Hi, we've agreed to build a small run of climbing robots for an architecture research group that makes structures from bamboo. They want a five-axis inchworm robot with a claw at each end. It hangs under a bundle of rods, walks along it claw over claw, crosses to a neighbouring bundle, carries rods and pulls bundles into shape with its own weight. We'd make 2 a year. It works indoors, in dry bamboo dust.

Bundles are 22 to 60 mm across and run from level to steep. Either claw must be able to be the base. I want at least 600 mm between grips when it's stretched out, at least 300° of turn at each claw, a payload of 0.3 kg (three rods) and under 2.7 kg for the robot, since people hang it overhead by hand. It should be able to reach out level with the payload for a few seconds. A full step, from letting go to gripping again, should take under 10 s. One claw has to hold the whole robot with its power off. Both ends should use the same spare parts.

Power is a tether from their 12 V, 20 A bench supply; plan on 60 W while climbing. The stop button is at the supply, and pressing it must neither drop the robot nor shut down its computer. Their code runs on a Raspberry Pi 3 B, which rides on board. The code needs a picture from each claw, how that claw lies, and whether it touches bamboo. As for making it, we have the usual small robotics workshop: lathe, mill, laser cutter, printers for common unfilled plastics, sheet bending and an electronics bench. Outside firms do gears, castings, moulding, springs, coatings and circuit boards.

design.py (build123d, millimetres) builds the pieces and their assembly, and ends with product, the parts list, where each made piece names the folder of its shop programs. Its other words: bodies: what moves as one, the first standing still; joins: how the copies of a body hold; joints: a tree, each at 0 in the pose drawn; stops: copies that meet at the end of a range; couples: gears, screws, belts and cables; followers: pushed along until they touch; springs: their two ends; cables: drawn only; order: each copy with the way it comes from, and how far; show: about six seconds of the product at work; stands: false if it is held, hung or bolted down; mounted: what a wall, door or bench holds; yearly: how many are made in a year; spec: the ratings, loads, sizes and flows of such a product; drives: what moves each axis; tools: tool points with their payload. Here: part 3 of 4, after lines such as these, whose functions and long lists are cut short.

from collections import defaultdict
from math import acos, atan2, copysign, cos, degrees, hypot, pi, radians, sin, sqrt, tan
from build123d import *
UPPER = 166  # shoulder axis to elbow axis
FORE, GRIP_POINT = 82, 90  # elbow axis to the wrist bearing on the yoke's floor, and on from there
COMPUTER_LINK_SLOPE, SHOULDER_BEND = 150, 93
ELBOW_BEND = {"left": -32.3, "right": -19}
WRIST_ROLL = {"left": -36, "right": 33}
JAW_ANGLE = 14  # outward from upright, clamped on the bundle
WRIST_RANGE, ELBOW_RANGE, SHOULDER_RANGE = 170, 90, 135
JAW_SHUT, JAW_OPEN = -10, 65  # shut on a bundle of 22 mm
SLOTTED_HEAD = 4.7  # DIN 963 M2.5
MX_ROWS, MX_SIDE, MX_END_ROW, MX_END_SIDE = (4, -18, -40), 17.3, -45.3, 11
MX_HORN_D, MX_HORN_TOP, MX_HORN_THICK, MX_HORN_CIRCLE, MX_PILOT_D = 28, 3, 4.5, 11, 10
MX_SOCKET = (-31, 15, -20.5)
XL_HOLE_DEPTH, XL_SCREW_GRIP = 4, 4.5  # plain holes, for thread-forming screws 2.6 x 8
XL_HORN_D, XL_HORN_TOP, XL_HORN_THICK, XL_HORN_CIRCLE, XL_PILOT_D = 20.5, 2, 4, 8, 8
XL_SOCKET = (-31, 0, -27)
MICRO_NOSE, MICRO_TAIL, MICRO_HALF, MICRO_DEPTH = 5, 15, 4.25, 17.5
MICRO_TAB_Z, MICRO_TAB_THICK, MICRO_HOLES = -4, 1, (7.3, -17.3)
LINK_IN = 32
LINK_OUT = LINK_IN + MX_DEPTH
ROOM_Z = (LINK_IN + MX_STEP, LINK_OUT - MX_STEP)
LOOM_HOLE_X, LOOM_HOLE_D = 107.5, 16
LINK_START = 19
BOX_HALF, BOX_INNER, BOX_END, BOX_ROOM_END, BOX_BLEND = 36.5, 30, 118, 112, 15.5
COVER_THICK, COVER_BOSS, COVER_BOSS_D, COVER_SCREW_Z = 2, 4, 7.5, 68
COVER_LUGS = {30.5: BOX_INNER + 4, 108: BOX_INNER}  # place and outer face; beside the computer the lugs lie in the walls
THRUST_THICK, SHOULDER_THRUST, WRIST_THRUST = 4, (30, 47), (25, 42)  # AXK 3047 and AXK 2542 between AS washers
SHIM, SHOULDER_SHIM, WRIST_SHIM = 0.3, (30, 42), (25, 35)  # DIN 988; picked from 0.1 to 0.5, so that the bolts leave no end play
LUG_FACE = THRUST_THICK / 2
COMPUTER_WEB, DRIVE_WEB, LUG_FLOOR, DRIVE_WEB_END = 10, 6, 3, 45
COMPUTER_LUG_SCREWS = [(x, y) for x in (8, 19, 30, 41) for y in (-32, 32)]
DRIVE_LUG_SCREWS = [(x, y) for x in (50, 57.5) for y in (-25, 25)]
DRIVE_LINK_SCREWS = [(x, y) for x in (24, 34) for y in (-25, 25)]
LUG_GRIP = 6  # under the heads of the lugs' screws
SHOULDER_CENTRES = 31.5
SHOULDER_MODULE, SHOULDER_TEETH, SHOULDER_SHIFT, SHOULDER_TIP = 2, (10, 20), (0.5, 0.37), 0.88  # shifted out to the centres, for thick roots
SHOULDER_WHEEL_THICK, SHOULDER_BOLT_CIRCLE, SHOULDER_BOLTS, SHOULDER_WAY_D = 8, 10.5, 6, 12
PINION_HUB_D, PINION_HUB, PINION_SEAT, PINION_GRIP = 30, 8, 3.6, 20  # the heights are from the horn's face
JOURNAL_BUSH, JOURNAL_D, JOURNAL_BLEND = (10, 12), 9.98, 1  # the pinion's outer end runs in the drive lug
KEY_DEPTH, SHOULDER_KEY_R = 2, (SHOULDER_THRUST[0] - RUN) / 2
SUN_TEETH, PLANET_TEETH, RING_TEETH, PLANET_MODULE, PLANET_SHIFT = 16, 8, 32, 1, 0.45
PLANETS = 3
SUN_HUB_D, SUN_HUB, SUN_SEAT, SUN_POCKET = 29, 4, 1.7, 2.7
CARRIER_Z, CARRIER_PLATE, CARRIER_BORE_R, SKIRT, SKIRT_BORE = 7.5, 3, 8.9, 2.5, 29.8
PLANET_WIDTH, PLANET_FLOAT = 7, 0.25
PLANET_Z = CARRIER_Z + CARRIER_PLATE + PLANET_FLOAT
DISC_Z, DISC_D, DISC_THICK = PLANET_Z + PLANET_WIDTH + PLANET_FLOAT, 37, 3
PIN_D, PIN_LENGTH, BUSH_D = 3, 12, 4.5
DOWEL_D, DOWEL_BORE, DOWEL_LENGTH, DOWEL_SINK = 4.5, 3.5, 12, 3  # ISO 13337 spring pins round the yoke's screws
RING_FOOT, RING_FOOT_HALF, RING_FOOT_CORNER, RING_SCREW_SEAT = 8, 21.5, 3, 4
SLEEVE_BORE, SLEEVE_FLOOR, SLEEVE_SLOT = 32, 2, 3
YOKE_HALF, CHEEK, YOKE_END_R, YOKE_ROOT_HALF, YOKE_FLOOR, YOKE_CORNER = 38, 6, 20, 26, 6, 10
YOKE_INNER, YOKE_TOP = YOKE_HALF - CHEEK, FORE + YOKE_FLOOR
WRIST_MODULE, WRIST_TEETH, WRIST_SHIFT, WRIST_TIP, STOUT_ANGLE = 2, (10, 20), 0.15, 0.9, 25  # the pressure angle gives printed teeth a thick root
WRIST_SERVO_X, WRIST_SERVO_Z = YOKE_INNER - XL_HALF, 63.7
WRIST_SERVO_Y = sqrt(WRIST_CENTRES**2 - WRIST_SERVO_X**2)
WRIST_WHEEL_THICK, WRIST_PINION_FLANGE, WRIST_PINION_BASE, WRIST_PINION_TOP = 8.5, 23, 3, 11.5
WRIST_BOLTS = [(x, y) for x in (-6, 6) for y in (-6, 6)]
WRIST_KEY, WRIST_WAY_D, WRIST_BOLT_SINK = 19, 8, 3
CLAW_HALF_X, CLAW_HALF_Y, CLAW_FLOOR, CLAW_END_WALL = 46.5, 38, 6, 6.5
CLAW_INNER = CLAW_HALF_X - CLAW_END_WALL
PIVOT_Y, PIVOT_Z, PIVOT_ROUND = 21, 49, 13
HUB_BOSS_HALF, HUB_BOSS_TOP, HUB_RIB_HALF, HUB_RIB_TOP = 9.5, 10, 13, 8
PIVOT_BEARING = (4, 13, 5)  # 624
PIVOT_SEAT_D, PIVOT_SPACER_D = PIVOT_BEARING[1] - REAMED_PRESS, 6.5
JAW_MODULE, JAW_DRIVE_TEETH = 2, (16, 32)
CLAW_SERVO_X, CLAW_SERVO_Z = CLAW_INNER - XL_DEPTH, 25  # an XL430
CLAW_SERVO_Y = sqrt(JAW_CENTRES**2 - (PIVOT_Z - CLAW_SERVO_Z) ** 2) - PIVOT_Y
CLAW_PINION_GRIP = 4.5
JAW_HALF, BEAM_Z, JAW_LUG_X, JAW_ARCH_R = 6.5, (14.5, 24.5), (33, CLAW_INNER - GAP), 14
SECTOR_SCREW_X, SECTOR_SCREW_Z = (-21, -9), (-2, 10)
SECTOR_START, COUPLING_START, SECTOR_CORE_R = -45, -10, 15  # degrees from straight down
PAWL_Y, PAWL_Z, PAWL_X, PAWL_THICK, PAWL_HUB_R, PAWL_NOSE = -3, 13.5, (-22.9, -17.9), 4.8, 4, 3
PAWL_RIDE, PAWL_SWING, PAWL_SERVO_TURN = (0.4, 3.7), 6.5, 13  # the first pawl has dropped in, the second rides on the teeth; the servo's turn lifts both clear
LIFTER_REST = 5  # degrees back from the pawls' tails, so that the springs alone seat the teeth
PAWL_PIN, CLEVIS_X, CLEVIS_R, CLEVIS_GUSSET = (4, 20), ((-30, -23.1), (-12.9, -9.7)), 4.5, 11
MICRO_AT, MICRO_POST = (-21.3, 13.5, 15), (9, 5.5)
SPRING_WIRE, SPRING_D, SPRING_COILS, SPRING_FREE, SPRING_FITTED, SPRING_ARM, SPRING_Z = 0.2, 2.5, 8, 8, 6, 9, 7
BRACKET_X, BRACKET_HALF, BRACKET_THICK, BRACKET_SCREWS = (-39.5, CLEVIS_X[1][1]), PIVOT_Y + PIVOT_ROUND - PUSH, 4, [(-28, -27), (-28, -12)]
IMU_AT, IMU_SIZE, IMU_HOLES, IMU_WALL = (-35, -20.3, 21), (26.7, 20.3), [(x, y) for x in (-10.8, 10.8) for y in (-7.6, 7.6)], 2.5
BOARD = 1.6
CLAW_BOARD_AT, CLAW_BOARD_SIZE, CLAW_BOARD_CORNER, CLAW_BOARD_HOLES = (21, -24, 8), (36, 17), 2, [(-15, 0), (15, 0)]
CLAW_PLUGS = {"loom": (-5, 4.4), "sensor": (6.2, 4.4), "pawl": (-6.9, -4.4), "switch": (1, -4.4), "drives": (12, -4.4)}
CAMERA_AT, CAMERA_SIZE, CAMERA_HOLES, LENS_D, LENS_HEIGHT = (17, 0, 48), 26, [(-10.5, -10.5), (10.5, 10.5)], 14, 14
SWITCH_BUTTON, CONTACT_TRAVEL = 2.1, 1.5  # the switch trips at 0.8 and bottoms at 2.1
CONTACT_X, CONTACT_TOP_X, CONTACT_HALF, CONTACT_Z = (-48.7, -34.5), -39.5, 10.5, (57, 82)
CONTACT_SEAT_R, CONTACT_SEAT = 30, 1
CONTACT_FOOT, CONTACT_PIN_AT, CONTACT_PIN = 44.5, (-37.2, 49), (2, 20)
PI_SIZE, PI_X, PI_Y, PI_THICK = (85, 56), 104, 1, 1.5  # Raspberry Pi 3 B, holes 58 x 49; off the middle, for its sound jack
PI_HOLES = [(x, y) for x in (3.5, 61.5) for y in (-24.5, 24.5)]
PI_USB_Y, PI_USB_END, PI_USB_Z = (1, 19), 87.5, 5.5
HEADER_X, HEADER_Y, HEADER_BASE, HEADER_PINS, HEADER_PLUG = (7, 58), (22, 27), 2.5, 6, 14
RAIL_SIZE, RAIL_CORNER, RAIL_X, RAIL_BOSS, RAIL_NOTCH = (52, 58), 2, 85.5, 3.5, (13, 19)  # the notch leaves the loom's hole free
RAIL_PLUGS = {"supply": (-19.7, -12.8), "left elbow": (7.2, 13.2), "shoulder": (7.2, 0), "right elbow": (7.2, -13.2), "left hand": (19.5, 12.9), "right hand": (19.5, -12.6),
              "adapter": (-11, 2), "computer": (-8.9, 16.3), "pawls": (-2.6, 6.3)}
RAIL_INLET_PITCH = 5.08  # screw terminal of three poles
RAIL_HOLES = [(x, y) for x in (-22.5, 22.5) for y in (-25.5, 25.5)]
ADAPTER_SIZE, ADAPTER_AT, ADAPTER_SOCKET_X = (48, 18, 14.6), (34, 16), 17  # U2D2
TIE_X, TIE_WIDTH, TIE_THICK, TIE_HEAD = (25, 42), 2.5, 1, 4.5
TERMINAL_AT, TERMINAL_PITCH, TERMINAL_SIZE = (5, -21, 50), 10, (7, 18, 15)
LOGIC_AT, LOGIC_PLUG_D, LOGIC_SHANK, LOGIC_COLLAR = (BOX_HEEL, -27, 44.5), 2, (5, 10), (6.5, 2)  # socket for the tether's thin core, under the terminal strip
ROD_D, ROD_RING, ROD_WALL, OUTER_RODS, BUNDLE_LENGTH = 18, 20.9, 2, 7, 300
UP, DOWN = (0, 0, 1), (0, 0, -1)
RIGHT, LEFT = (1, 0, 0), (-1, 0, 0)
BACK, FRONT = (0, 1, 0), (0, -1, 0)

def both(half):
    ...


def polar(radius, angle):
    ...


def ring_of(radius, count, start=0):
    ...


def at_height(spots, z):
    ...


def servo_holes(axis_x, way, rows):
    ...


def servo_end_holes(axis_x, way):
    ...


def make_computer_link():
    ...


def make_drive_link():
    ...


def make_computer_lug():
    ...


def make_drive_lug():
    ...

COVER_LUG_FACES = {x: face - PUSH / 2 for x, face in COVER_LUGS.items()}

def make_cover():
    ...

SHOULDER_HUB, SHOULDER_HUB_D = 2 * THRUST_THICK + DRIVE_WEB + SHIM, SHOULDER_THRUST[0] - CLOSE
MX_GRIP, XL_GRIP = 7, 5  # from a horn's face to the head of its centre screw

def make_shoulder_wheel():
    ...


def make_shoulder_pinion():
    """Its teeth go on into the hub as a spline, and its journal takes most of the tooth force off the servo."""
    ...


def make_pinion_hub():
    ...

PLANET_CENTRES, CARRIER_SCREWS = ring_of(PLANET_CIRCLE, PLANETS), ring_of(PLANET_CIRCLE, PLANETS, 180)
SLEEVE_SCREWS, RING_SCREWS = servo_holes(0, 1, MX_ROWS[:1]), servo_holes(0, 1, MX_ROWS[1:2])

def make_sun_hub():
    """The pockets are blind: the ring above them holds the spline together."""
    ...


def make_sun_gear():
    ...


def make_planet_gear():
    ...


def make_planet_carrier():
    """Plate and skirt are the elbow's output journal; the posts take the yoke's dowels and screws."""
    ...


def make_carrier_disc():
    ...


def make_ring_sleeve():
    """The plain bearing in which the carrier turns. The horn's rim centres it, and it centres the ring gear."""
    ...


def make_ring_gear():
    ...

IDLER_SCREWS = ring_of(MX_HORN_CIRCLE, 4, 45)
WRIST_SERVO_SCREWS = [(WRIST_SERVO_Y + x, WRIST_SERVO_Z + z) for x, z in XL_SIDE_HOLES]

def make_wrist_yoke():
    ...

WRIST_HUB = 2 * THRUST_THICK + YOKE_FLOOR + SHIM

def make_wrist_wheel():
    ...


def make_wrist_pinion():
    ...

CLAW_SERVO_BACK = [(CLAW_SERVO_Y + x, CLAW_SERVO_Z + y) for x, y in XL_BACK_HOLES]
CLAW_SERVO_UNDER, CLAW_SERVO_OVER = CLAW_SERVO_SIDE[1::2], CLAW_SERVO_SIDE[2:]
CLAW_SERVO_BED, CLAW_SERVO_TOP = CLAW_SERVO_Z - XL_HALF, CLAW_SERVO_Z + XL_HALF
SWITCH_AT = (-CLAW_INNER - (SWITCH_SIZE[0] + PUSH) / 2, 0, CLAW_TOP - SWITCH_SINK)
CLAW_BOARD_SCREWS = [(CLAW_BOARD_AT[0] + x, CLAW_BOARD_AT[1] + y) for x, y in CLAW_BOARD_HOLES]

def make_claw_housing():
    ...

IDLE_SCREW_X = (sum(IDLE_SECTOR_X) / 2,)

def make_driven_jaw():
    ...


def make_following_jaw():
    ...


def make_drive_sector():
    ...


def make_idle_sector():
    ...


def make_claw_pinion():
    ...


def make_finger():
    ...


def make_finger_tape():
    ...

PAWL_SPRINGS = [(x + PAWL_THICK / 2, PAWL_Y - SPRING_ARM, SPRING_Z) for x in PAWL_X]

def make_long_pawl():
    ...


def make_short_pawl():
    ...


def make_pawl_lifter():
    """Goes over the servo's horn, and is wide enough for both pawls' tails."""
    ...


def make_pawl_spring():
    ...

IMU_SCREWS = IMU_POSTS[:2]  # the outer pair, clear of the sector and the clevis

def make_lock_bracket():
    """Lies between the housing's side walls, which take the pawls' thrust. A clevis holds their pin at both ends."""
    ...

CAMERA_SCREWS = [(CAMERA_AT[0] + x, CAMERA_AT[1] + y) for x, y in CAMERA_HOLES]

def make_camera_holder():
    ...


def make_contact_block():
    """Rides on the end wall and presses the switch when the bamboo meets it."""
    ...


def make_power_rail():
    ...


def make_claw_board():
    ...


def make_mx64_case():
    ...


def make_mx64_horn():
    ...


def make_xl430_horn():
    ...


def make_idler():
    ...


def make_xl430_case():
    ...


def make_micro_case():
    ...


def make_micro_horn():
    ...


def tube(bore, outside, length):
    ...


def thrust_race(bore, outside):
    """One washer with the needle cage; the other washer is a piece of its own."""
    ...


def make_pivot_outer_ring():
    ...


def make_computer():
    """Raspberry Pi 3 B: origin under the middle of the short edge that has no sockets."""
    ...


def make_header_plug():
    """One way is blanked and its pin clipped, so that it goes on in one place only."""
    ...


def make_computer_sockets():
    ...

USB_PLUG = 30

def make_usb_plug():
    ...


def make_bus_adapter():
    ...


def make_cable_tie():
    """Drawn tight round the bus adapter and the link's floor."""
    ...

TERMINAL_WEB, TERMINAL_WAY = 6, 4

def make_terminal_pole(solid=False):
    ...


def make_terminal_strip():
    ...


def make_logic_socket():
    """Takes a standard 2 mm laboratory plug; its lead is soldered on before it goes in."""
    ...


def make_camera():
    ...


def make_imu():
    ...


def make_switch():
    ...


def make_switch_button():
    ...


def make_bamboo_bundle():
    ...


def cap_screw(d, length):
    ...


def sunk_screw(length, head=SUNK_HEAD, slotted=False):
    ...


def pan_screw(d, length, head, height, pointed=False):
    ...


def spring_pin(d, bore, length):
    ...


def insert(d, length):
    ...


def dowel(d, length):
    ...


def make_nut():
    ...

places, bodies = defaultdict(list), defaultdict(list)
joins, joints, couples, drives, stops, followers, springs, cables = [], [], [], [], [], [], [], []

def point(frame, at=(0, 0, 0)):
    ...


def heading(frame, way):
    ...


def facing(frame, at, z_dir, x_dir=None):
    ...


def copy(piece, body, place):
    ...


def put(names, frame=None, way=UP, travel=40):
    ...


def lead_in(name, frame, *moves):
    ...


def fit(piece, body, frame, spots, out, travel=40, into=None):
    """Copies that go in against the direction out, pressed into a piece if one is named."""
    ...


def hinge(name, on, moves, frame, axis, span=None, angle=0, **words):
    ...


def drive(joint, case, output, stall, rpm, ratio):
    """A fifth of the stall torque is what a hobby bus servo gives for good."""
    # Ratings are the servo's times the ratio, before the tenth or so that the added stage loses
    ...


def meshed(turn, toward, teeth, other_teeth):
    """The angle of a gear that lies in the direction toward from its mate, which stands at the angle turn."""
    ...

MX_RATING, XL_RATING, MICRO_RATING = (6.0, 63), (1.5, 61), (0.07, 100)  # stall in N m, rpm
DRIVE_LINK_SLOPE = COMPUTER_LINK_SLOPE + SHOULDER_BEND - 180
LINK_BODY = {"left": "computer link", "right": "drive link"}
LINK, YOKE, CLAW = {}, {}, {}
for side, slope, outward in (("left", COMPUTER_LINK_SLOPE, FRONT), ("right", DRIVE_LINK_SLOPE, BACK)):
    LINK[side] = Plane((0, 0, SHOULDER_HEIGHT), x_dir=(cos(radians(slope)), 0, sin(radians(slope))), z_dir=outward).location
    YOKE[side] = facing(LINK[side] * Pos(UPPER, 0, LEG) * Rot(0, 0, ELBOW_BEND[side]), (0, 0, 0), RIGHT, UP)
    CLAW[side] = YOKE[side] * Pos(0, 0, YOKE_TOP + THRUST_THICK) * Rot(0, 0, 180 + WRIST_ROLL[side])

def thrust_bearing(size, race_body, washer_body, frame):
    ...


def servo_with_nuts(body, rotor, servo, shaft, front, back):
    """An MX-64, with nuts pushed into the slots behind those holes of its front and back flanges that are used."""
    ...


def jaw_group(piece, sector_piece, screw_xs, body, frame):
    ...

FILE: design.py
def claw_steps(side):
    claw, body = CLAW[side], f"{side} claw"
    housing = copy("Claw housing", body, claw)
    steps = [put(housing), fit("Insert M3", body, claw, at_height(WRIST_BOLTS, HUB_BOSS_TOP), UP, 70, housing),
             fit("Insert M2.5", body, claw, at_height(BRACKET_SCREWS, CLAW_FLOOR), UP, 70, housing),
             put(copy("Claw board", body, claw * Pos(*CLAW_BOARD_AT)), claw, UP, 70), fit("Tapping screw 2.2x6", body, claw, at_height(CLAW_BOARD_SCREWS, CLAW_BOARD_AT[2] + BOARD), UP, 70)]

    # lock: springs hold the pawls in the ratchet, and the micro servo lifts them out
    micro, horn_body = facing(claw, MICRO_AT, RIGHT, FRONT), f"{side} pawl servo"
    rest = micro * Rot(0, 0, LIFTER_REST)
    bracket, lock, arm, lifter = copy("Lock bracket", body, claw), copy("Pawl servo", body, micro), copy("Pawl servo horn", horn_body, rest), copy("Pawl lifter", horn_body, rest)
    joins.append([lifter, arm, "glue"])
    hinge(horn_body, body, horn_body, micro, DOWN, (0, PAWL_SERVO_TURN))
    drive(horn_body, lock, arm, *MICRO_RATING, 1)
    lock_steps = [put(bracket), put(copy("Orientation sensor", body, facing(claw, IMU_AT, RIGHT, BACK)), claw),
                  fit("Tapping screw 2.2x6", body, claw, [(IMU_AT[0] + BOARD, y, z) for y, z in IMU_SCREWS], RIGHT),
                  put(lock, claw, RIGHT), fit("Tapping screw 2.2x6", body, micro, [(x, 0, MICRO_TAB_Z) for x in MICRO_HOLES], UP),
                  {"group": arm, "steps": [put(arm), put(lifter, rest, RIGHT, 15)]}, lead_in("@" + arm, claw, (5, 0, 0), (0, 0, 30))]
    for piece, x, seat, ride in zip(("Long pawl", "Short pawl"), PAWL_X, PAWL_SPRINGS, PAWL_RIDE):
        name, pivot = f"{side} {piece.lower()}", claw * Pos(x, PAWL_Y, PAWL_Z) * Rot(ride, 0, 0)
        spring, catch = copy("Pawl spring", body, claw * Pos(*seat)), copy(piece, name, pivot)
        lock_steps += [put(spring, claw), put(catch, claw)]
        hinge(name, body, name, pivot, RIGHT, (ride, PAWL_SWING), ride)
        followers.append({"joint": name, "between": [catch, lifter], "toward": -1})
        springs.append({"copy": spring, "from": [body, point(claw, seat)], "to": [name, point(claw * Pos(*seat), (0, 0, SPRING_FITTED))]})
    lock_steps.append(fit("Pawl pin", body, claw, [(CLEVIS_X[1][1] - PAWL_PIN[1], PAWL_Y, PAWL_Z)], RIGHT, 25, bracket))
    steps += [{"group": f"{side} lock", "steps": lock_steps}, lead_in(f"@{side} lock", claw, (0, 0, 15), (6, 0, 0), (0, 0, 55)),
              fit("Screw M2.5x8", body, claw, at_height(BRACKET_SCREWS, CLAW_FLOOR + BRACKET_THICK), UP, 70)]

    # contact switch under its block, which the bundle holds down on the end wall
    slider, plunger, pressed = f"{side} contact", f"{side} switch button", claw * Pos(0, 0, -CONTACT_TRAVEL)
    switch, button = copy("Contact switch", body, claw * Pos(*SWITCH_AT)), copy("Contact switch button", plunger, pressed * Pos(*SWITCH_AT))
    contact = copy("Contact block", slider, pressed)
    guide = fit("Spring pin 2x20", slider, pressed, [(CONTACT_PIN_AT[0], -CONTACT_PIN[1] / 2, CONTACT_PIN_AT[1])], BACK, 40, contact)
    joins.append([switch, housing, "glue"])  # a dab of hot melt, which peels off
    steps += [put([switch, button], claw), put(contact, claw), guide]
    joints.append({"name": slider, "type": "slide", "on": body, "moves": slider, "at": point(claw, SWITCH_AT), "axis": heading(claw, UP), "range": [0, CONTACT_TRAVEL], "holds_by": [contact, button]})
    joints.append({"name": plunger, "type": "slide", "on": body, "moves": plunger, "at": point(claw, SWITCH_AT), "axis": heading(claw, UP), "range": [round(CONTACT_TRAVEL - SWITCH_BUTTON, 2), CONTACT_TRAVEL]})
    followers.append({"joint": plunger, "between": [button, contact], "toward": 1})
    stops.extend([{"joint": slider, "at": 0, "between": [contact, housing]}, {"joint": slider, "at": CONTACT_TRAVEL, "between": [*guide["put"], housing]}])

    # servo with pinion and camera
    servo, rotor = facing(claw, (CLAW_SERVO_X, CLAW_SERVO_Y, CLAW_SERVO_Z), LEFT, BACK), f"{side} claw pinion"
    toward = degrees(atan2(CLAW_SERVO_Z - PIVOT_Z, CLAW_SERVO_Y + PIVOT_Y))
    shaft = servo * Rot(0, 0, -meshed(SECTOR_START - 90 + 180 / JAW_DRIVE_TEETH[1] + JAW_ANGLE, toward, *JAW_DRIVE_TEETH[::-1]))
    top = shaft * Pos(0, 0, XL_HORN_TOP)
    case, output, pinion = copy("XL430 servo", body, servo), copy("XL430 horn", rotor, shaft), copy("Claw pinion", rotor, top)
    steps += [{"group": f"{side} claw drive", "steps": [
        put([case, output]), put(pinion, top), fit("Screw M2x8, nylon patch", rotor, top, at_height(ring_of(XL_HORN_CIRCLE, 4), CLAW_PINION_GRIP), UP),
        put(copy("Camera holder", body, claw), claw), fit("Tapping screw 2.6x8", body, claw, at_height(CLAW_SERVO_OVER, CLAW_SERVO_TOP + XL_SCREW_GRIP), UP),
        put(copy("Camera", body, claw * Pos(*CAMERA_AT)), claw), fit("Tapping screw 2.2x6", body, claw, at_height(CAMERA_SCREWS, CAMERA_AT[2] + BOARD), UP)]},
        put(f"@{side} claw drive", claw, UP, 70),
        fit("Tapping screw 2.6x8", body, claw, [(CLAW_INNER + XL_SCREW_GRIP, y, z) for y, z in CLAW_SERVO_BACK], RIGHT),
        fit("Tapping screw 2.6x8", body, claw, at_height(CLAW_SERVO_UNDER, CLAW_SERVO_BED - XL_SCREW_GRIP), DOWN)]

    # jaws, each on two bearings
    sectors = []
    for name, turn, pieces, first_move in ((f"{side} jaw", 0, ("Driven jaw", "Drive sector", SECTOR_SCREW_X), (0, *polar(6, toward + 157))),
                                           (f"{side} following jaw", 180, ("Following jaw", "Idle sector", IDLE_SCREW_X), (0, 6, 0))):
        frame = claw * Rot(0, 0, turn) * Pos(0, -PIVOT_Y, PIVOT_Z) * Rot(JAW_ANGLE, 0, 0)
        group, toothed = jaw_group(*pieces, name, frame)
        sectors.append(toothed)
        steps += [group, lead_in("@" + name, claw, first_move, (0, -40 if turn == 0 else 40, 120))]
        for way in (-1, 1):
            out = (way, 0, 0)
            seat = facing(frame, (way * (CLAW_HALF_X - PIVOT_BEARING[2]), 0, 0), out)
            rings = [copy("Pivot bearing outer ring", body, seat), copy("Pivot bearing inner ring", name, seat)]
            joins.append([rings[0], housing, "press"])
            steps += [fit("Pivot spacer", name, frame, [(way * JAW_LUG_X[1], 0, 0)], out, 20), put(rings, seat, UP, 20), fit("Screw M4x12, nylon patch", name, frame, [(way * CLAW_HALF_X, 0, 0)], out, 20)]
        hinge(name, body, name, frame, RIGHT, (JAW_SHUT, JAW_OPEN), JAW_ANGLE, **({} if turn else {"after": {horn_body: PAWL_SERVO_TURN}}))
    hinge(rotor, body, rotor, servo, DOWN)
    ratio = JAW_DRIVE_TEETH[1] / JAW_DRIVE_TEETH[0]
    couples.extend([{"follows": rotor, "drive": f"{side} jaw", "ratio": -ratio, "between": [pinion, sectors[0]]},
                    {"follows": f"{side} following jaw", "drive": f"{side} jaw", "ratio": 1, "between": sectors[::-1]}])
    drive(f"{side} jaw", case, output, *XL_RATING, ratio)
    return steps


def on_horn(pieces, rotor, top, circle, dog, screw, grip):
    """Four cap screws, tight on the horn, drive the first piece with their heads; the horn's centre screw holds the stack."""
    stack = [copy(piece, rotor, top * Pos(0, 0, z)) for piece, z in pieces]
    return stack[-1], [fit(dog, rotor, top, at_height(ring_of(circle, 4), 0), UP, 15), *(put(name, top, UP, 15) for name in stack), fit(screw, rotor, top, [(0, 0, grip)], UP, 40)]


def wrist_steps(side):
    yoke, claw, body, claw_body, rotor = YOKE[side], CLAW[side], f"{side} yoke", f"{side} claw", f"{side} wrist pinion"
    hub = claw * Pos(0, 0, -WRIST_HUB)
    wheel = copy("Wrist wheel", claw_body, hub)
    toward = degrees(atan2(WRIST_SERVO_Y, WRIST_SERVO_X))
    servo = yoke * Pos(WRIST_SERVO_X, WRIST_SERVO_Y, WRIST_SERVO_Z) * Rot(0, 0, 90)
    shaft = servo * Rot(0, 0, meshed(180 + WRIST_ROLL[side], toward, *WRIST_TEETH[::-1]) - 90)
    case, output = copy("XL430 servo", body, servo), copy("XL430 horn", rotor, shaft)
    pinion, pinion_steps = on_horn([("Wrist pinion", 0)], rotor, shaft * Pos(0, 0, XL_HORN_TOP), XL_HORN_CIRCLE, "Screw M2x3, nylon patch", "Screw M3x10, nylon patch", XL_GRIP)
    steps = [put(thrust_bearing("Wrist", body, claw_body, yoke * Pos(0, 0, YOKE_TOP)), yoke, DOWN), put(copy("Wrist yoke", body, yoke), yoke, DOWN)]
    way_in = ((0, 0, -WRIST_HUB - KEY_DEPTH - 1), (0, 2.7, 0), (0, 0, -100))
    steps += [{"put": thrust_bearing("Wrist", body, claw_body, facing(yoke, (0, 0, FORE), DOWN)), "path": [heading(yoke, move) for move in way_in]},
              lead_in(copy("Wrist shim", claw_body, hub), yoke, *way_in), lead_in(wheel, yoke, *way_in),
              fit("Screw M3x30, nylon patch", claw_body, hub, at_height(WRIST_BOLTS, WRIST_BOLT_SINK - WRIST_WHEEL_THICK), DOWN, 100),
              {"group": f"{side} wrist drive", "steps": [put([case, output]), *pinion_steps]}, lead_in(f"@{side} wrist drive", yoke, (0, 0, -10), (0, 70, 0)),
              fit("Tapping screw 2.6x8", body, yoke, [(YOKE_INNER + XL_SCREW_GRIP, y, z) for y, z in WRIST_SERVO_SCREWS], RIGHT)]
    chain = (claw_body, body, claw, DOWN) if side == "right" else (body, claw_body, claw, UP)
    hinge(f"{side} wrist", *chain, both(WRIST_RANGE), WRIST_ROLL[side])
    hinge(rotor, body, rotor, servo, UP)
    ratio = WRIST_TEETH[1] / WRIST_TEETH[0]
    couples.append({"follows": rotor, "drive": f"{side} wrist", "ratio": -ratio, "between": [pinion, wheel]})
    drive(f"{side} wrist", case, output, *XL_RATING, ratio)
    return steps

def elbow_steps(side):
    """The servo in its prongs and the planetary stage on it; then the screws that hold the yoke."""
    link, yoke, body, yoke_body, rotor = LINK[side], YOKE[side], LINK_BODY[side], f"{side} yoke", f"{side} sun"
    servo, turn = link * Pos(UPPER, 0, LINK_OUT), ELBOW_BEND[side] - 90
    ratio, spin = 1 + RING_TEETH / SUN_TEETH, RING_TEETH / PLANET_TEETH
    shaft = servo * Rot(0, 0, meshed(turn * (1 - spin), turn + 180, PLANET_TEETH, SUN_TEETH))
    top, cage = shaft * Pos(0, 0, MX_HORN_TOP), servo * Rot(0, 0, turn)
    case, output, group = servo_with_nuts(body, rotor, servo, shaft, servo_holes(0, 1, MX_ROWS), servo_holes(0, 1, MX_ROWS[::2]) + servo_end_holes(0, 1))
    sun, sun_steps = on_horn([("Sun hub", 0), ("Sun gear", SUN_SEAT)], rotor, top, MX_HORN_CIRCLE, "Screw M2.5x4, nylon patch", "Screw M3x12, nylon patch", MX_GRIP)
    carrier, disc = copy("Planet carrier", yoke_body, cage * Pos(0, 0, CARRIER_Z)), copy("Carrier disc", yoke_body, cage * Pos(0, 0, DISC_Z))
    ring, sleeve = copy("Ring gear", body, servo), copy("Ring sleeve", body, servo)
    steps = [group, put("@" + case, link, RIGHT, 70),
             fit("Sunk screw M2.5x8", body, link, at_height(servo_holes(UPPER, 1, MX_ROWS[2:]), LINK_OUT), UP),
             fit("Sunk screw M2.5x8", body, link, at_height(servo_holes(UPPER, 1, MX_ROWS[::2]), LINK_IN), DOWN),
             fit("Screw M2.5x6", body, link, at_height(servo_end_holes(UPPER, 1), LINK_IN + 2), DOWN),
             put(sleeve, link), fit("Screw M2.5x10", body, servo, at_height(SLEEVE_SCREWS, SLEEVE_FLOOR), UP), *sun_steps,
             {"group": carrier, "steps": [put(carrier), fit("Planet bush", yoke_body, cage, at_height(PLANET_CENTRES, CARRIER_Z), UP, 20, carrier)]},
             put("@" + carrier, link)]
    for k, (x, y) in enumerate(PLANET_CENTRES):
        name, at = f"{side} planet {k + 1}", cage * Pos(x, y, PLANET_Z) * Rot(0, 0, (turn + 360 * k / PLANETS) * (1 - spin) - turn)
        planet = copy("Planet gear", name, at)
        steps += [{"group": name, "steps": [put(planet), fit("Planet pin", name, at, [(0, 0, (PLANET_WIDTH - PIN_LENGTH) / 2)], UP, 20, planet)]}, put("@" + name, link)]
        hinge(name, yoke_body, name, at, UP)
        couples.append({"follows": name, "drive": f"{side} elbow", "ratio": -spin, "between": [planet, ring]})
    steps += [put(ring, link),
              fit("Screw M2.5x12", body, servo, at_height(RING_SCREWS, RING_SCREW_SEAT), UP),
              {"group": disc, "steps": [put(disc), fit("Planet bush", yoke_body, cage, at_height(PLANET_CENTRES, DISC_Z), UP, 20, disc)]}, put("@" + disc, link),
              put(copy("Idler disc", yoke_body, facing(yoke, (-YOKE_INNER, 0, 0), RIGHT, BACK)), link, DOWN)]
    chain = (yoke_body, body, servo, DOWN) if side == "right" else (body, yoke_body, servo, UP)
    hinge(f"{side} elbow", *chain, both(ELBOW_RANGE), ELBOW_BEND[side])
    hinge(rotor, body, rotor, servo, UP)
    couples.append({"follows": rotor, "drive": f"{side} elbow", "ratio": ratio, "between": [sun, planet]})
    drive(f"{side} elbow", case, output, *MX_RATING, ratio)
    # The carrier floats 0.5 on its axis while the yoke slides on. Hollow dowels then pass the torque, and take the screws' clamp off the prints.
    dowels = fit("Spring pin 4.5x12", yoke_body, yoke, [(YOKE_HALF - DOWEL_LENGTH, y, z) for y, z in CARRIER_SCREWS], RIGHT, 20, carrier)
    return steps, [dowels, fit("Screw M3x18, nylon patch", yoke_body, yoke, [(YOKE_HALF, y, z) for y, z in CARRIER_SCREWS], RIGHT),
                   fit("Slotted screw M2.5x10", yoke_body, yoke, [(-YOKE_HALF, y, z) for y, z in IDLER_SCREWS], LEFT)]


RAIL = LINK["left"] * Pos(RAIL_X, 0, ROOM_Z[0] + RAIL_BOSS)
PI_BOARD = facing(LINK["left"], (PI_X, PI_Y, LINK_OUT - COVER_BOSS), DOWN, LEFT)


def body_steps(elbows):
    """Both upper links with their electronics, joined at the shoulder."""
    near, far, near_body, far_body, rotor = LINK["left"], LINK["right"], LINK_BODY["left"], LINK_BODY["right"], "shoulder pinion"
    box, lug = copy("Computer link", near_body, near), copy("Computer lug", near_body, near)
    x, y, z = TERMINAL_AT
    adapter, ties = copy("Bus adapter", near_body, near * Pos(*ADAPTER_AT, ROOM_Z[0])), [copy("Cable tie", near_body, near * Pos(at, ADAPTER_AT[1], ROOM_Z[0])) for at in TIE_X]
    joins.extend([tie, held, "tie"] for tie in ties for held in (adapter, box))
    socket = copy("Logic socket", near_body, facing(near, LOGIC_AT, LEFT))
    joins.append([socket, box, "glue"])
    steps = [put(box), fit("Insert M3", near_body, near, at_height(COMPUTER_LUG_SCREWS, LINK_IN), DOWN, 10, box),
             fit("Insert M2.5", near_body, RAIL, at_height(RAIL_HOLES, 0), UP, 40, box), put(adapter, near), {"put": ties, "in_place": "tied"},
             put(copy("Power rail", near_body, RAIL), near), fit("Screw M2.5x5", near_body, RAIL, at_height(RAIL_HOLES, BOARD), UP),
             put([copy("Terminal strip", near_body, near * Pos(x, y, z)), *[copy("Terminal pole", near_body, near * Pos(x + dx, y, z)) for dx in both(TERMINAL_PITCH / 2)]], near),
             fit("Tapping screw 2.9x16", near_body, near, [(x, y, z + TERMINAL_WEB)], UP), put(socket, near, LEFT, 15),
             *elbows["left"],
             {"group": lug, "steps": [put(lug), fit("Insert M4", near_body, near, at_height(ring_of(SHOULDER_BOLT_CIRCLE, SHOULDER_BOLTS), LUG_FACE + KEY_DEPTH), DOWN, 10, lug)]},
             put("@" + lug, near, DOWN), fit("Screw M3x12", near_body, near, at_height(COMPUTER_LUG_SCREWS, LINK_IN - LUG_GRIP), DOWN)]

    # the drive lug between two thrust bearings, under the wheel
    cup, hub = copy("Drive lug", far_body, far), near * Pos(0, 0, LUG_FACE - SHOULDER_HUB)
    face = hub * Pos(0, 0, -SHOULDER_WHEEL_THICK)
    wheel = copy("Shoulder wheel", near_body, face)
    steps += [put(thrust_bearing("Shoulder", far_body, near_body, facing(far, (0, 0, LUG_FACE), DOWN)), far),
              {"group": cup, "steps": [put(cup), fit("Insert M3", far_body, far, at_height(DRIVE_LINK_SCREWS, LINK_IN), UP, 10, cup),
                                       fit("Pinion bush", far_body, far, [(SHOULDER_CENTRES, 0, LUG_FACE)], UP, 40, cup)]}, put("@" + cup, far),
              put(thrust_bearing("Shoulder", far_body, near_body, far * Pos(0, 0, LUG_FACE + DRIVE_WEB)), far), put(copy("Shoulder shim", near_body, hub), far), put(wheel, far, UP, 50),
              fit("Screw M4x30, nylon patch", near_body, face, at_height(ring_of(SHOULDER_BOLT_CIRCLE, SHOULDER_BOLTS), 0), DOWN, 50)]

    # the drive link with the shoulder servo
    servo = facing(far, (SHOULDER_CENTRES, 0, LINK_IN), DOWN, LEFT)
    toward = DRIVE_LINK_SLOPE - COMPUTER_LINK_SLOPE
    shaft = servo * Rot(0, 0, meshed(0, toward, *SHOULDER_TEETH[::-1]) - toward - 180)
    arm, flange_holes = copy("Drive link", far_body, far), servo_holes(0, 1, MX_ROWS[1:])
    case, output, group = servo_with_nuts(far_body, rotor, servo, shaft, flange_holes + servo_end_holes(0, 1), flange_holes)
    pinion, pinion_steps = on_horn([("Pinion hub", 0), ("Shoulder pinion", PINION_SEAT)], rotor, shaft * Pos(0, 0, MX_HORN_TOP), MX_HORN_CIRCLE,
                                   "Screw M2.5x4, nylon patch", "Screw M3x25, nylon patch", PINION_GRIP)
    sides = servo_holes(SHOULDER_CENTRES, -1, MX_ROWS[1:])
    steps += [{"group": arm, "steps": [
        put(arm), fit("Insert M3", far_body, far, at_height(DRIVE_LUG_SCREWS, LINK_IN), DOWN, 10, arm), group, put("@" + case, far, LEFT, 70),
        fit("Sunk screw M2.5x8", far_body, far, at_height(sides, LINK_IN), DOWN), fit("Sunk screw M2.5x8", far_body, far, at_height(sides, LINK_OUT), UP),
        fit("Screw M2.5x6", far_body, far, at_height(servo_end_holes(SHOULDER_CENTRES, -1), LINK_IN + 2), DOWN), *pinion_steps, *elbows["right"]]},
        put("@" + arm, far), fit("Screw M3x12", far_body, far, at_height(DRIVE_LUG_SCREWS, LINK_IN - LUG_GRIP), DOWN),
        fit("Screw M3x12", far_body, far, at_height(DRIVE_LINK_SCREWS, LINK_IN + LUG_GRIP), UP)]
    hinge("shoulder", far_body, near_body, far, UP, both(SHOULDER_RANGE), SHOULDER_BEND)
    hinge(rotor, far_body, rotor, servo, DOWN)
    ratio = SHOULDER_TEETH[1] / SHOULDER_TEETH[0]
    couples.append({"follows": rotor, "drive": "shoulder", "ratio": -ratio, "between": [pinion, wheel]})
    drive("shoulder", case, output, *MX_RATING, ratio)

    # the computer hangs under the cover
    cover, computer = copy("Cover", near_body, near * Pos(0, 0, LINK_OUT)), copy("Computer", near_body, PI_BOARD)
    sockets, header = copy("Computer sockets", near_body, PI_BOARD), copy("Header plug", near_body, PI_BOARD)
    joins.extend([[sockets, computer, "solder"], [header, computer, "press"]])  # the plug's spring contacts hold it, and it pulls off by hand
    steps += [{"group": cover, "steps": [
        put(cover), fit("Insert M2.5", near_body, PI_BOARD, at_height(PI_HOLES, 0), UP, 10, cover),
        *[fit("Insert M2.5", near_body, near, [(x, way * face, COVER_SCREW_Z) for x, face in COVER_LUG_FACES.items()], (0, way, 0), 10, cover) for way in (-1, 1)],
        put([computer, sockets], PI_BOARD), fit("Screw M2.5x5", near_body, PI_BOARD, at_height(PI_HOLES, PI_THICK), UP), put(header, PI_BOARD)]}, put("@" + cover, near)]
    for x, screw in zip(COVER_LUGS, ("Pan screw M2.5x6", "Pan screw M2.5x10")):
        steps += [fit(screw, near_body, near, [(x, way * BOX_HALF, COVER_SCREW_Z)], (0, way, 0)) for way in (-1, 1)]
    for piece, y, z in (("Camera USB plug", PI_USB_Y[0], PI_USB_Z + 8), ("Camera USB plug", PI_USB_Y[0], PI_USB_Z), ("Adapter USB plug", PI_USB_Y[1], PI_USB_Z)):
        plug = copy(piece, near_body, facing(PI_BOARD, (PI_USB_END, y, z), RIGHT, UP))
        joins.append([plug, sockets, "press"])  # the socket's spring contacts hold it, and it pulls out by hand
        steps.append(put(plug, PI_BOARD, RIGHT))
    return steps


# Each bundle is clamped between the taped fingers and the contact block, and a pawl locks the jaws on it.
# On a steep bundle the body's weight cocks the locked claw, so that it grips as a pole climber's iron does.
BUNDLE_Z = CONTACT_Z[1] - CONTACT_SEAT - CONTACT_TRAVEL + ROD_RING + ROD_D / 2
ends = {side: claw_steps(side) + wrist_steps(side) for side in ("right", "left")}
elbows = {side: elbow_steps(side) for side in ("right", "left")}
order = [*ends["right"],
         {"group": "body", "steps": body_steps({side: steps for side, (steps, _) in elbows.items()})}, put("@body", YOKE["right"], DOWN, 60), *elbows["right"][1],
         {"group": "left end", "steps": ends["left"]}, put("@left end", YOKE["left"], UP, 60), *elbows["left"][1]]
for side in ("right", "left"):
    order.append(put(copy("Bamboo bundle", "right claw", CLAW[side] * Pos(0, 0, BUNDLE_Z)), CLAW[side], LEFT if side == "left" else RIGHT, BUNDLE_LENGTH))


# ---- Cables
# A 12 V, 20 A bench supply feeds the robot through a tether of three cores; supply and tether are left out.
# 12 V drives, 18 A with all stalled: supply -> stop button -> terminal strip -> power rail, where a MOSFET blocks reversed leads.
#   Five fused branches, each with ground (black), 12 V (red) and half-duplex data (orange) from the bus adapter, all 22 AWG:
#   left elbow, shoulder, right elbow: one MX-64 each (4.1 A at stall), on a 5 A fuse and a 10 A socket;
#   left hand, right hand: wrist XL430 -> claw XL430 (2.8 A together), on a 3 A fuse and 3 A plugs. Each servo holds its own driver and encoder.
#   There are no brakes; with the drives cut, the pawls keep the claws shut.
# 12 V logic, 1.4 A: the tether's thin core, ahead of the stop button -> logic socket -> diode and fuse on the power rail -> 5 V, 3 A converter. So a stop leaves the computer running.
#   The servos count whole turns only while they have power. The robot is switched on with all five axes straight; after a stop
#   the computer keeps the last angles, and each is confirmed before the drives take hold.
# 5 V: header plug -> computer -> bus adapter and both cameras by USB; 1 A fuse -> both claw boards.
# Each claw's loom has six cores on one latched plug: 5 V and ground, I2C, the contact switch (white) and the pawl servo's PWM (teal).
#   The claw board makes 3.3 V, and has a socket each for orientation sensor, pawl servo and switch.
#   A lead from the claw servo's free socket shows it the drives' 12 V; below 9 V its controller lowers the pawls, whatever the computer sends.
#   Both sensors share one I2C bus: the left one answers at 0x28, and the right one's address jumper is bridged for 0x29 before it is fitted
SUPPLY, FEED, BUS, USB, LEAD, WRAP, SLEEVE = 2.6, 1.7, 1.5, 2, 1, 9.5, 2.6  # diameters
WRAP_GAP = 1.2
RED, BLACK, WHITE, ORANGE, TEAL = "red rubber", "black rubber", "white rubber", "#e8703a rubber", "#3fb0c0 rubber"
BUS_CORES = (BLACK, RED, ORANGE)


def course(legs):
    """Each leg is a body, its frame and points in that frame; gives the points with their bodies, and the heading at each."""
    spots = [(body, Vector(point(frame, at))) for body, frame, *points in legs for at in points]
    steps = [(b - a).normalized() for (_, a), (_, b) in zip(spots, spots[1:])]
    return spots, [steps[0], *[(a + b).normalized() for a, b in zip(steps, steps[1:])], steps[-1]]


def waypoint(body, at, way):
    return [body, [round(c, 2) for c in at], [round(c, 3) for c in way]]


def cable(d, finishes, *legs):
    """One lead for each finish, side by side."""
    spots, ways = course(legs)
    finishes = [finishes] if isinstance(finishes, str) else finishes
    spread = d / 2 / sin(pi / len(finishes)) if len(finishes) > 1 else 0
    for finish, (u, v) in zip(finishes, ring_of(spread, len(finishes))):
        aside, through = Plane((0, 0, 0), z_dir=ways[0]).x_dir, []
        for (body, at), way in zip(spots, ways):
            aside = (aside - way * aside.dot(way)).normalized()
            through.append(waypoint(body, at + aside * u + way.cross(aside) * v, way))
        cables.append({"d": d, "finish": finish, "through": through})


def spiral_wrap(*legs):
    turns = list(zip(*course(legs)))
    for ends in zip(turns, turns[1:]):
        cables.append({"d": WRAP, "finish": BLACK, "through": [waypoint(body, at + way * inward, way) for ((body, at), way), inward in zip(ends, (WRAP_GAP / 2, -WRAP_GAP / 2))]})


def on_link(side, *points):
    return (LINK_BODY[side], LINK[side], *points)


def on_yoke(side, *points):
    return (f"{side} yoke", YOKE[side], *points)


def on_claw(side, *points):
    return (f"{side} claw", CLAW[side], *points)


def plugged(name, height=11):
    x, y = RAIL_PLUGS[name]
    return (RAIL_X + x, y, ROOM_Z[0] + RAIL_BOSS + BOARD + height)


def on_claw_board(name):
    x, y = CLAW_PLUGS[name]
    return (CLAW_BOARD_AT[0] + x, CLAW_BOARD_AT[1] + y, CLAW_BOARD_AT[2] + BOARD + 4)


def from_header(x, y=0):
    """Down out of the header plug, at x along the link."""
    return (x, PI_Y + sum(HEADER_Y) / 2 + y, LINK_OUT - COVER_BOSS - PI_THICK - HEADER_BASE - HEADER_PLUG + 1)


def over_elbow(side, y, lift=0):
    """From the link's round hole, outside the inner cheek, into the yoke's slot; y and lift are the place in the loom."""
    return [on_link(side, (LOOM_HOLE_X - 2 - lift, y, 38), (LOOM_HOLE_X + 1.5 - lift, y + 1, 28), (117, y + 6.5, 20.5 - lift), (128, y + 11, 17.5 - lift)),
            on_yoke(side, *[(-44.5 - lift, 0.8 - y, z) for z in (-6, 3, 12, 21)], (-44 - lift, 0.8 - y, 30), (-33, -y, 41 + lift))]


def through_wrist(side, x, y):
    """Along the roll axis, where the leads twist over the hub's whole length."""
    spot = Rot(0, 0, -180 - WRIST_ROLL[side]) * Pos(x, y, 0)
    return [on_yoke(side, (x - 4, y, 58), (x, y, 68)), on_claw(side, *[(round(spot.position.X, 1), round(spot.position.Y, 1), z) for z in (2, 6)])]


def through_shoulder(x, y):
    spot = (LINK["right"].inverse() * LINK["left"] * Pos(x, y, 0)).position
    return [on_link("left", (x, y, 12)), on_link("right", *[(round(spot.X, 1), round(spot.Y, 1), z) for z in (0, 26)])]


def beside_shoulder_servo(y, z, end=70):
    """Along one of the drive link's two channels."""
    return on_link("right", (3, y / 3, 36), (9, 0.8 * y, z - 5), (20, y, z), (28, y, z), (end - 8, y, z), (end, y, z))


SOCKET_X, SOCKET_Z, CHANNEL_Y = UPPER + MX_SOCKET[0], LINK_OUT + MX_SOCKET[2], 22
PLUG_END, PLUG_Y, PLUG_Z = PI_X - PI_USB_END - USB_PLUG, [PI_Y + y for y in PI_USB_Y], LINK_OUT - COVER_BOSS - PI_USB_Z
POLE_Y, POLE_Z = TERMINAL_AT[1] + TERMINAL_SIZE[1] / 2 - 2, TERMINAL_AT[2] + TERMINAL_WAY
DRIVES_Y, GROUND_Y, LOGIC_Y = (plugged("supply")[1] + pole * RAIL_INLET_PITCH for pole in (-1, 0, 1))
for x, y, finish in ((TERMINAL_AT[0] + TERMINAL_PITCH / 2, DRIVES_Y, RED), (TERMINAL_AT[0] - TERMINAL_PITCH / 2, GROUND_Y, BLACK)):
    cable(SUPPLY, finish, on_link("left", (x, POLE_Y, POLE_Z), (x + 1, -9, POLE_Z - 1), (x + 8, -5.5, 50), (24, y + 4, 51.5), (42, y, 51), (55, y, 46), (plugged("supply")[0] - 3, y, 45)))
x, y, z = LOGIC_AT
cable(BUS, RED, on_link("left", (x + LOGIC_SHANK[1] - 1, y, z), (LINK_START, y + 1, z), (30, -21, 43), (42, -10, 43), (55, LOGIC_Y, 45), (plugged("supply")[0] - 3, LOGIC_Y, 45)))
# the leads at the header are long enough to lift the cover and pull their plug
cable(BUS, (RED, BLACK), on_link("left", plugged("computer", 7), (75, 14, 58), (77, 3, 63), (90, 0, 64), (100, 8, 63), (94, 18, 62), (84, 20, 56), (84, 22, 47), (90, 25, 44.5), (94.5, 25.5, 47), from_header(95)))
cable(LEAD, (ORANGE, BLACK), on_link("left", plugged("adapter", 7), (73, 1.5, 55), (64, 1, 55), (56, 0, 50), (51.5, 2, 45), (ADAPTER_AT[0] + ADAPTER_SOCKET_X, ADAPTER_AT[1] - 6, 44)))
cable(3, "#b8b8b8 rubber", on_link("left", (PLUG_END, PLUG_Y[1], PLUG_Z), (-20, 16, 65), (-23, 5, 68), (-17, -9, 71), (-4, -12, 72), (4, -2, 73), (-1, 10, 72), (-12, 11, 71),
                                   (-18, 0, 74), (-10, -11, 76), (4, -11, 72), (12, -9, 62), (9, -6, 49), (-2, 1, 44), (-5, 11, 43), (3, ADAPTER_AT[1], 43), (ADAPTER_AT[0] - 21, ADAPTER_AT[1], 43)))

# to the three MX-64s, with a turn of slack over the lug; their small plugs go first through the shoulder
cable(FEED, BUS_CORES, on_link("left", plugged("left elbow"), (97, 14, 58), (108, 17, 55), (118, 17.7, SOCKET_Z), (SOCKET_X, 17, SOCKET_Z)))
cable(FEED, BUS_CORES, on_link("left", plugged("shoulder"), (88, 3, 59), (70, 4, 58), (56, 2.5, 42), (50, 6, 26), (30, 15, 24), (10, 20, 29), (-8, 24, 37), (-21, 15, 38), (-23, 3, 35), (-14, -1, 27), (-6, 0, 20)),
      *through_shoulder(-3.7, 0), beside_shoulder_servo(CHANNEL_Y, 49.5, 55), on_link("right", (SHOULDER_CENTRES - MX_SOCKET[0], 17, 50)))
cable(FEED, BUS_CORES, on_link("left", plugged("right elbow"), (88, -9, 59), (70, -2, 57), (56, -5, 42), (49, -7, 26), (28, -14, 24), (4, -17, 26), (-10, -21, 36), (-20, -15, 38), (-18, -7, 29), (-5, -4, 20)),
      *through_shoulder(-1.8, -3.3), beside_shoulder_servo(-CHANNEL_Y, 49.2), on_link("right", (95, -17.7, 51), (118, -17.7, SOCKET_Z), (SOCKET_X, -17, SOCKET_Z)))


def left_signal(x, y, z=0):
    return [on_link("left", from_header(x), (x + 2, 25.5, 46.5 + z), (100, 23.5, 47 + z), (107 + y, 20, 53), (109 + y / 2, 10, 58 + z), (106 + y, 3, 48))]


def right_signal(x, y, z, *loop):
    return on_link("left", from_header(x), (x - 2, 25.5, 46.5 + z), (70, 23 + y, 45 + z), (62, 20.5 + y, 52 + z), (54, 13 + y, 56 + z), (44, y, 52), (34, y - 6, 49.5), (16, y - 7, 50), *loop)


SLEEVE_ENDS = ((-39, -4.5, 58), (-26, 4, 56))
sources = {
    "left": {"bus": [on_link("left", plugged("left hand", 7), (104, 10, 55), (103, 3, 54), (103, 0, 46))],
             "power": [on_link("left", plugged("pawls", 6), (85, 7, 57), (94, 6.5, 61), (104, 4, 58), (108, 0, 48))],
             "sensor": left_signal(93, 0), "switch": left_signal(87, -1, -1.5), "pawl": left_signal(84, 1, -2.5),
             "camera": [on_link("left", (PLUG_END, PLUG_Y[0], PLUG_Z - 8), (-19, 4, 51), (-15, 9, 42), (0, 12, 33), (22, 6, 27), (46, -4, 27), (53, -16, 39), (56, -25, 50), (68, -25, 55), (88, -23, 58), (102, -15, 59), (105, -4, 48))]},
    "right": {"bus": [on_link("left", plugged("right hand", 7), (102, -9, 57), (86, -4, 61.5), (68, 0, 61), (55, -1, 44), (49, -1, 26), (30, 8, 20), (10, 15, 22), (-6, 19, 32), (-16, 14, 34), (-14, 6, 28), (-4, 3.5, 20)),
                      *through_shoulder(-1.8, 3.3), beside_shoulder_servo(-CHANNEL_Y, 52.8), on_link("right", (92, -12, 54), (101, -1, 47))],
              "power": [on_link("left", plugged("pawls", 6), (81, 7, 57), (70, 7, 61), (57, 5, 52), (53, 4, 40), (47, 3, 26), (26, 2, 24), (9, 2, 24), (4.5, 1.6, 19)),
                        *through_shoulder(3.8, 1.6), beside_shoulder_servo(CHANNEL_Y, 52.6), on_link("right", (94, 12, 55), (107, 1, 48))],
              "sensor": [right_signal(91, 0, 0, (8, -5, 44), (5, -2, 30), (4, -1, 20)), *through_shoulder(4, -1), beside_shoulder_servo(CHANNEL_Y, 54.8), on_link("right", (92, 12, 56), (104, 3, 48))],
              "switch": [right_signal(82, -1.5, -1, (0, -8, 52), (-9, -14, 55), (-12, -24, 55), (-20, -30, 55), (-29, -28, 55), (-33, -19, 55), (-29, -8, 54), (-22, 0, 48), (-8, 4, 35), (1, 4, 22)),
                         *through_shoulder(1.6, 4), beside_shoulder_servo(CHANNEL_Y - 0.8, 56.7), on_link("right", (92, 9, 57), (104, 0, 49))],
              "pawl": [right_signal(79, 1.5, -1.5, (2, -6.5, 53), (-15, -8, 58), (-26, -12, 58), (-38, -20, 58), (-43.5, -17, 58), (-43.5, -8, 58), *SLEEVE_ENDS, (-19, 7.5, 50), (-6, 5, 35), (0.5, 0.5, 22)),
                       *through_shoulder(0.5, 0.5), beside_shoulder_servo(CHANNEL_Y + 0.8, 56.7), on_link("right", (93, 13, 58), (106, 2, 49))],
              "camera": [on_link("left", (PLUG_END, PLUG_Y[0], PLUG_Z), (-20, 0, 59), (-18, -7, 47), (-6, -8, 34), (1.5, -4.5, 22)),
                         *through_shoulder(2.2, -3.8), beside_shoulder_servo(-CHANNEL_Y, 56), on_link("right", (92, -10, 57), (104, -3, 48))]}}
cable(SLEEVE, BLACK, on_link("left", *SLEEVE_ENDS))  # heat-shrink on the teal core
for side, source in sources.items():
    wrist_y, wrist_z = WRIST_SERVO_Y + XL_SOCKET[0] - 1, WRIST_SERVO_Z + XL_SOCKET[2]
    claw_x, claw_y = CLAW_SERVO_X - XL_SOCKET[2], CLAW_SERVO_Y + XL_SOCKET[0] - 1
    spiral_wrap(*over_elbow(side, 0))
    cable(BUS, BUS_CORES, *source["bus"], *over_elbow(side, 0, 2.4), on_yoke(side, (-20, -5, 42), (-3, -15, 38), (10, -15.5, wrist_z), (WRIST_SERVO_X - 4, wrist_y, wrist_z)))
    cable(BUS, BUS_CORES, on_yoke(side, (WRIST_SERVO_X + 4, wrist_y, wrist_z), (19, -16, 41), (5, -15.5, 46), (-4, -8, 51)), *through_wrist(side, 0, -2.1),
          on_claw(side, (2, -3, 14), (2.5, -13, 23), (10, -22, 28), (claw_x - 5, -22, 27), (claw_x, claw_y, CLAW_SERVO_Z + 4)))
    cable(USB, BLACK, *source["camera"], *over_elbow(side, -2.6), on_yoke(side, (-18, 2, 46)), *through_wrist(side, -2.6, 0.6),
          on_claw(side, (1.5, -1, 14), (1.8, -3, 28), (1.5, -3, 41), (CAMERA_AT[0] - 12, 0, CAMERA_AT[2] - 2)))
    x, y, z = on_claw_board("loom")
    for name, finishes, in_wrap, in_hub, shift in (("power", (RED, BLACK), (0, -2.4), (0, 2.6), -1.3), ("sensor", (ORANGE, WHITE), (2.6, 0), (2.6, 0.4), 2.5),
                                                   ("switch", WHITE, (0, -0.3), (0, 0.4), 0.6), ("pawl", TEAL, (2.2, -2.4), (2, 2.6), -3.1)):
        cable(LEAD, finishes, *source[name], *over_elbow(side, *in_wrap), on_yoke(side, (-18, -in_wrap[0], 45 + in_wrap[1])), *through_wrist(side, *in_hub),
              on_claw(side, (1.5 + shift / 3, -3.5, 13), (2 + shift / 3, -13, 17 + shift / 2), (7, y, 21 + shift / 2), (x + shift - 3, y, 20 + shift / 2), (x + shift, y, z)))
    # along the side wall, under the sectors
    cable(LEAD, (BLACK, RED, ORANGE, WHITE), on_claw(side, (IMU_AT[0] + BOARD + 1.5, IMU_AT[1] + IMU_SIZE[0] / 2 - 1, IMU_AT[2]), (-32, -1, 21), (-28, 1.5, 22), (-25.5, -4, 21.5), (-26, -13, 18),
                                                     (-25.5, -25, 15), (-20, -31.2, 13.7), (-1, -31.2, 13.7), (9, -26, 19), (22, -22, 22), on_claw_board("sensor")))
    cable(LEAD, BUS_CORES, on_claw(side, (-37, MICRO_AT[1] + 3, MICRO_AT[2] + MICRO_HALF), (-36, MICRO_AT[1], 23.5), (-31, 4, 25), (-28.5, -6, 22), (-28.5, -16, 16), (-27, -28, 14.5),
                                   (-20, -32.3, 11.5), (-1, -32.3, 11.5), (7, -31, 17), (12, -29, 19), on_claw_board("pawl")))
    cable(LEAD, (WHITE, BLACK), on_claw(side, (SWITCH_AT[0], 0, SWITCH_AT[2]), (-41.5, 0, 57.2), (-39, 0, 55.5), (-39.1, 0, 52), (-39.1, 0, 42), (-37.5, 0, 33), (-31, -2, 26), (-28, -9, 18.5), (-24.8, -20, 12.5),
                                        (-23, -28, 11.4), (-17, -30, 11.3), (-1, -29.5, 11.5), (7, -28, 19), (18, -28.4, 22), on_claw_board("switch")))
    # from the claw servo's free socket, so that the board knows when the drives are off
    cable(LEAD, RED, on_claw(side, (claw_x, claw_y, CLAW_SERVO_Z - 4), (claw_x, -18, CLAW_SERVO_Z - 4), (claw_x, -25, CLAW_SERVO_Z - 5), on_claw_board("drives")))

if __name__ == "__main__":
    def copies(name, piece):
        return [place * piece for place in places[name]]

    assembly = Compound(children=[
        *copies("Claw housing", make_claw_housing()),  # Claw housing
        *copies("Driven jaw", make_driven_jaw()),  # Driven jaw
        *copies("Following jaw", make_following_jaw()),  # Following jaw
        *copies("Drive sector", make_drive_sector()),  # Drive sector
        *copies("Idle sector", make_idle_sector()),  # Idle sector
        *copies("Claw pinion", make_claw_pinion()),  # Claw pinion
        *copies("Finger", make_finger()),  # Finger
        *copies("Finger tape", make_finger_tape()),  # Finger tape
        *copies("Long pawl", make_long_pawl()),  # Long pawl
        *copies("Short pawl", make_short_pawl()),  # Short pawl
        *copies("Pawl lifter", make_pawl_lifter()),  # Pawl lifter
        *copies("Pawl spring", make_pawl_spring()),  # Pawl spring
        *copies("Lock bracket", make_lock_bracket()),  # Lock bracket
        *copies("Camera holder", make_camera_holder()),  # Camera holder
        *copies("Contact block", make_contact_block()),  # Contact block
        *copies("Claw board", make_claw_board()),  # Claw board
        *copies("Wrist yoke", make_wrist_yoke()),  # Wrist yoke
        *copies("Wrist wheel", make_wrist_wheel()),  # Wrist wheel
        *copies("Wrist pinion", make_wrist_pinion()),  # Wrist pinion
        *copies("Ring gear", make_ring_gear()),  # Ring gear
        *copies("Ring sleeve", make_ring_sleeve()),  # Ring sleeve
        *copies("Sun hub", make_sun_hub()),  # Sun hub
        *copies("Sun gear", make_sun_gear()),  # Sun gear
        *copies("Planet gear", make_planet_gear()),  # Planet gear
        *copies("Planet carrier", make_planet_carrier()),  # Planet carrier
        *copies("Carrier disc", make_carrier_disc()),  # Carrier disc
        *copies("Computer link", make_computer_link()),  # Computer link
        *copies("Computer lug", make_computer_lug()),  # Computer lug
        *copies("Cover", make_cover()),  # Cover
        *copies("Power rail", make_power_rail()),  # Power rail
        *copies("Drive link", make_drive_link()),  # Drive link
        *copies("Drive lug", make_drive_lug()),  # Drive lug
        *copies("Shoulder wheel", make_shoulder_wheel()),  # Shoulder wheel
        *copies("Shoulder pinion", make_shoulder_pinion()),  # Shoulder pinion
        *copies("Pinion hub", make_pinion_hub()),  # Pinion hub
        *copies("Computer", make_computer()),  # Computer
        *copies("Computer sockets", make_computer_sockets()),  # Computer sockets
        *copies("Header plug", make_header_plug()),  # Header plug
        *copies("Bus adapter", make_bus_adapter()),  # Bus adapter
        *copies("Cable tie", make_cable_tie()),  # Cable tie
        *copies("Terminal strip", make_terminal_strip()),  # Terminal strip
        *copies("Terminal pole", make_terminal_pole()),  # Terminal pole
        *copies("Logic socket", make_logic_socket()),  # Logic socket
        *copies("Camera", make_camera()),  # Camera
        *copies("Bamboo bundle", make_bamboo_bundle()),  # Bamboo bundle
        *copies("MX64 servo", make_mx64_case()),  # MX64 servo
        *copies("MX64 horn", make_mx64_horn()),  # MX64 horn
        *copies("Idler disc", make_idler()),  # Idler disc
        *copies("XL430 servo", make_xl430_case()),  # XL430 servo
        *copies("XL430 horn", make_xl430_horn()),  # XL430 horn
        *copies("Pawl servo", make_micro_case()),  # Pawl servo
        *copies("Pawl servo horn", make_micro_horn()),  # Pawl servo horn
        *copies("Camera USB plug", make_usb_plug()),  # Camera USB plug
        *copies("Adapter USB plug", make_usb_plug()),  # Adapter USB plug
        *copies("Orientation sensor", make_imu()),  # Orientation sensor
        *copies("Contact switch", make_switch()),  # Contact switch
        *copies("Contact switch button", make_switch_button()),  # Contact switch button
        *copies("Shoulder thrust race", thrust_race(*SHOULDER_THRUST)),  # Shoulder thrust race
        *copies("Shoulder thrust washer", tube(*SHOULDER_THRUST, 1)),  # Shoulder thrust washer
        *copies("Wrist thrust race", thrust_race(*WRIST_THRUST)),  # Wrist thrust race
        *copies("Wrist thrust washer", tube(*WRIST_THRUST, 1)),  # Wrist thrust washer
        *copies("Pivot bearing outer ring", make_pivot_outer_ring()),  # Pivot bearing outer ring
        *copies("Pivot bearing inner ring", tube(PIVOT_BEARING[0], 6.9, PIVOT_BEARING[2])),  # Pivot bearing inner ring
        *copies("Pivot spacer", tube(4.1, PIVOT_SPACER_D, 2)),  # Pivot spacer
        *copies("Planet bush", tube(PIN_D + 0.04, BUSH_D, CARRIER_PLATE)),  # Planet bush
        *copies("Planet pin", dowel(PIN_D, PIN_LENGTH)),  # Planet pin

        *copies("Pinion bush", tube(JOURNAL_BUSH[0] + 0.04, JOURNAL_BUSH[1], DRIVE_WEB)),  # Pinion bush
        *copies("Shoulder shim", tube(*SHOULDER_SHIM, SHIM)),  # Shoulder shim
        *copies("Wrist shim", tube(*WRIST_SHIM, SHIM)),  # Wrist shim
        *copies("Pawl pin", dowel(*PAWL_PIN)),  # Pawl pin
        *copies("Spring pin 2x20", spring_pin(CONTACT_PIN[0], 1.2, CONTACT_PIN[1])),  # Spring pin 2x20
        *copies("Spring pin 4.5x12", spring_pin(DOWEL_D, DOWEL_BORE, DOWEL_LENGTH)),  # Spring pin 4.5x12
        *copies("Nut M2.5", make_nut()),  # Nut M2.5
        *copies("Pan screw M2.5x6", pan_screw(2.5, 6, 5, 2.1)),  # Pan screw M2.5x6
        *copies("Pan screw M2.5x10", pan_screw(2.5, 10, 5, 2.1)),  # Pan screw M2.5x10
        *copies("Sunk screw M2.5x8", sunk_screw(8)),  # Sunk screw M2.5x8
        *copies("Slotted screw M2.5x10", sunk_screw(10, SLOTTED_HEAD, slotted=True)),  # Slotted screw M2.5x10
        *copies("Tapping screw 2.2x6", pan_screw(2.2, 6, 4.2, 1.8, pointed=True)),  # Tapping screw 2.2x6
        *copies("Tapping screw 2.6x8", pan_screw(2.6, 8, 4.9, 2.15, pointed=True)),  # Tapping screw 2.6x8
        *copies("Tapping screw 2.9x16", pan_screw(2.9, 16, 5.5, 2.4, pointed=True)),  # Tapping screw 2.9x16
        *copies("Insert M2.5", insert(2.5, 4)),  # Insert M2.5
        *copies("Insert M2.5 long", insert(2.5, 6)),  # Insert M2.5 long
        *copies("Insert M3", insert(3, 6)),  # Insert M3
        *copies("Insert M4", insert(4, 6)),  # Insert M4
        *copies("Screw M2x3, nylon patch", cap_screw(2, 3)),  # Screw M2x3, nylon patch
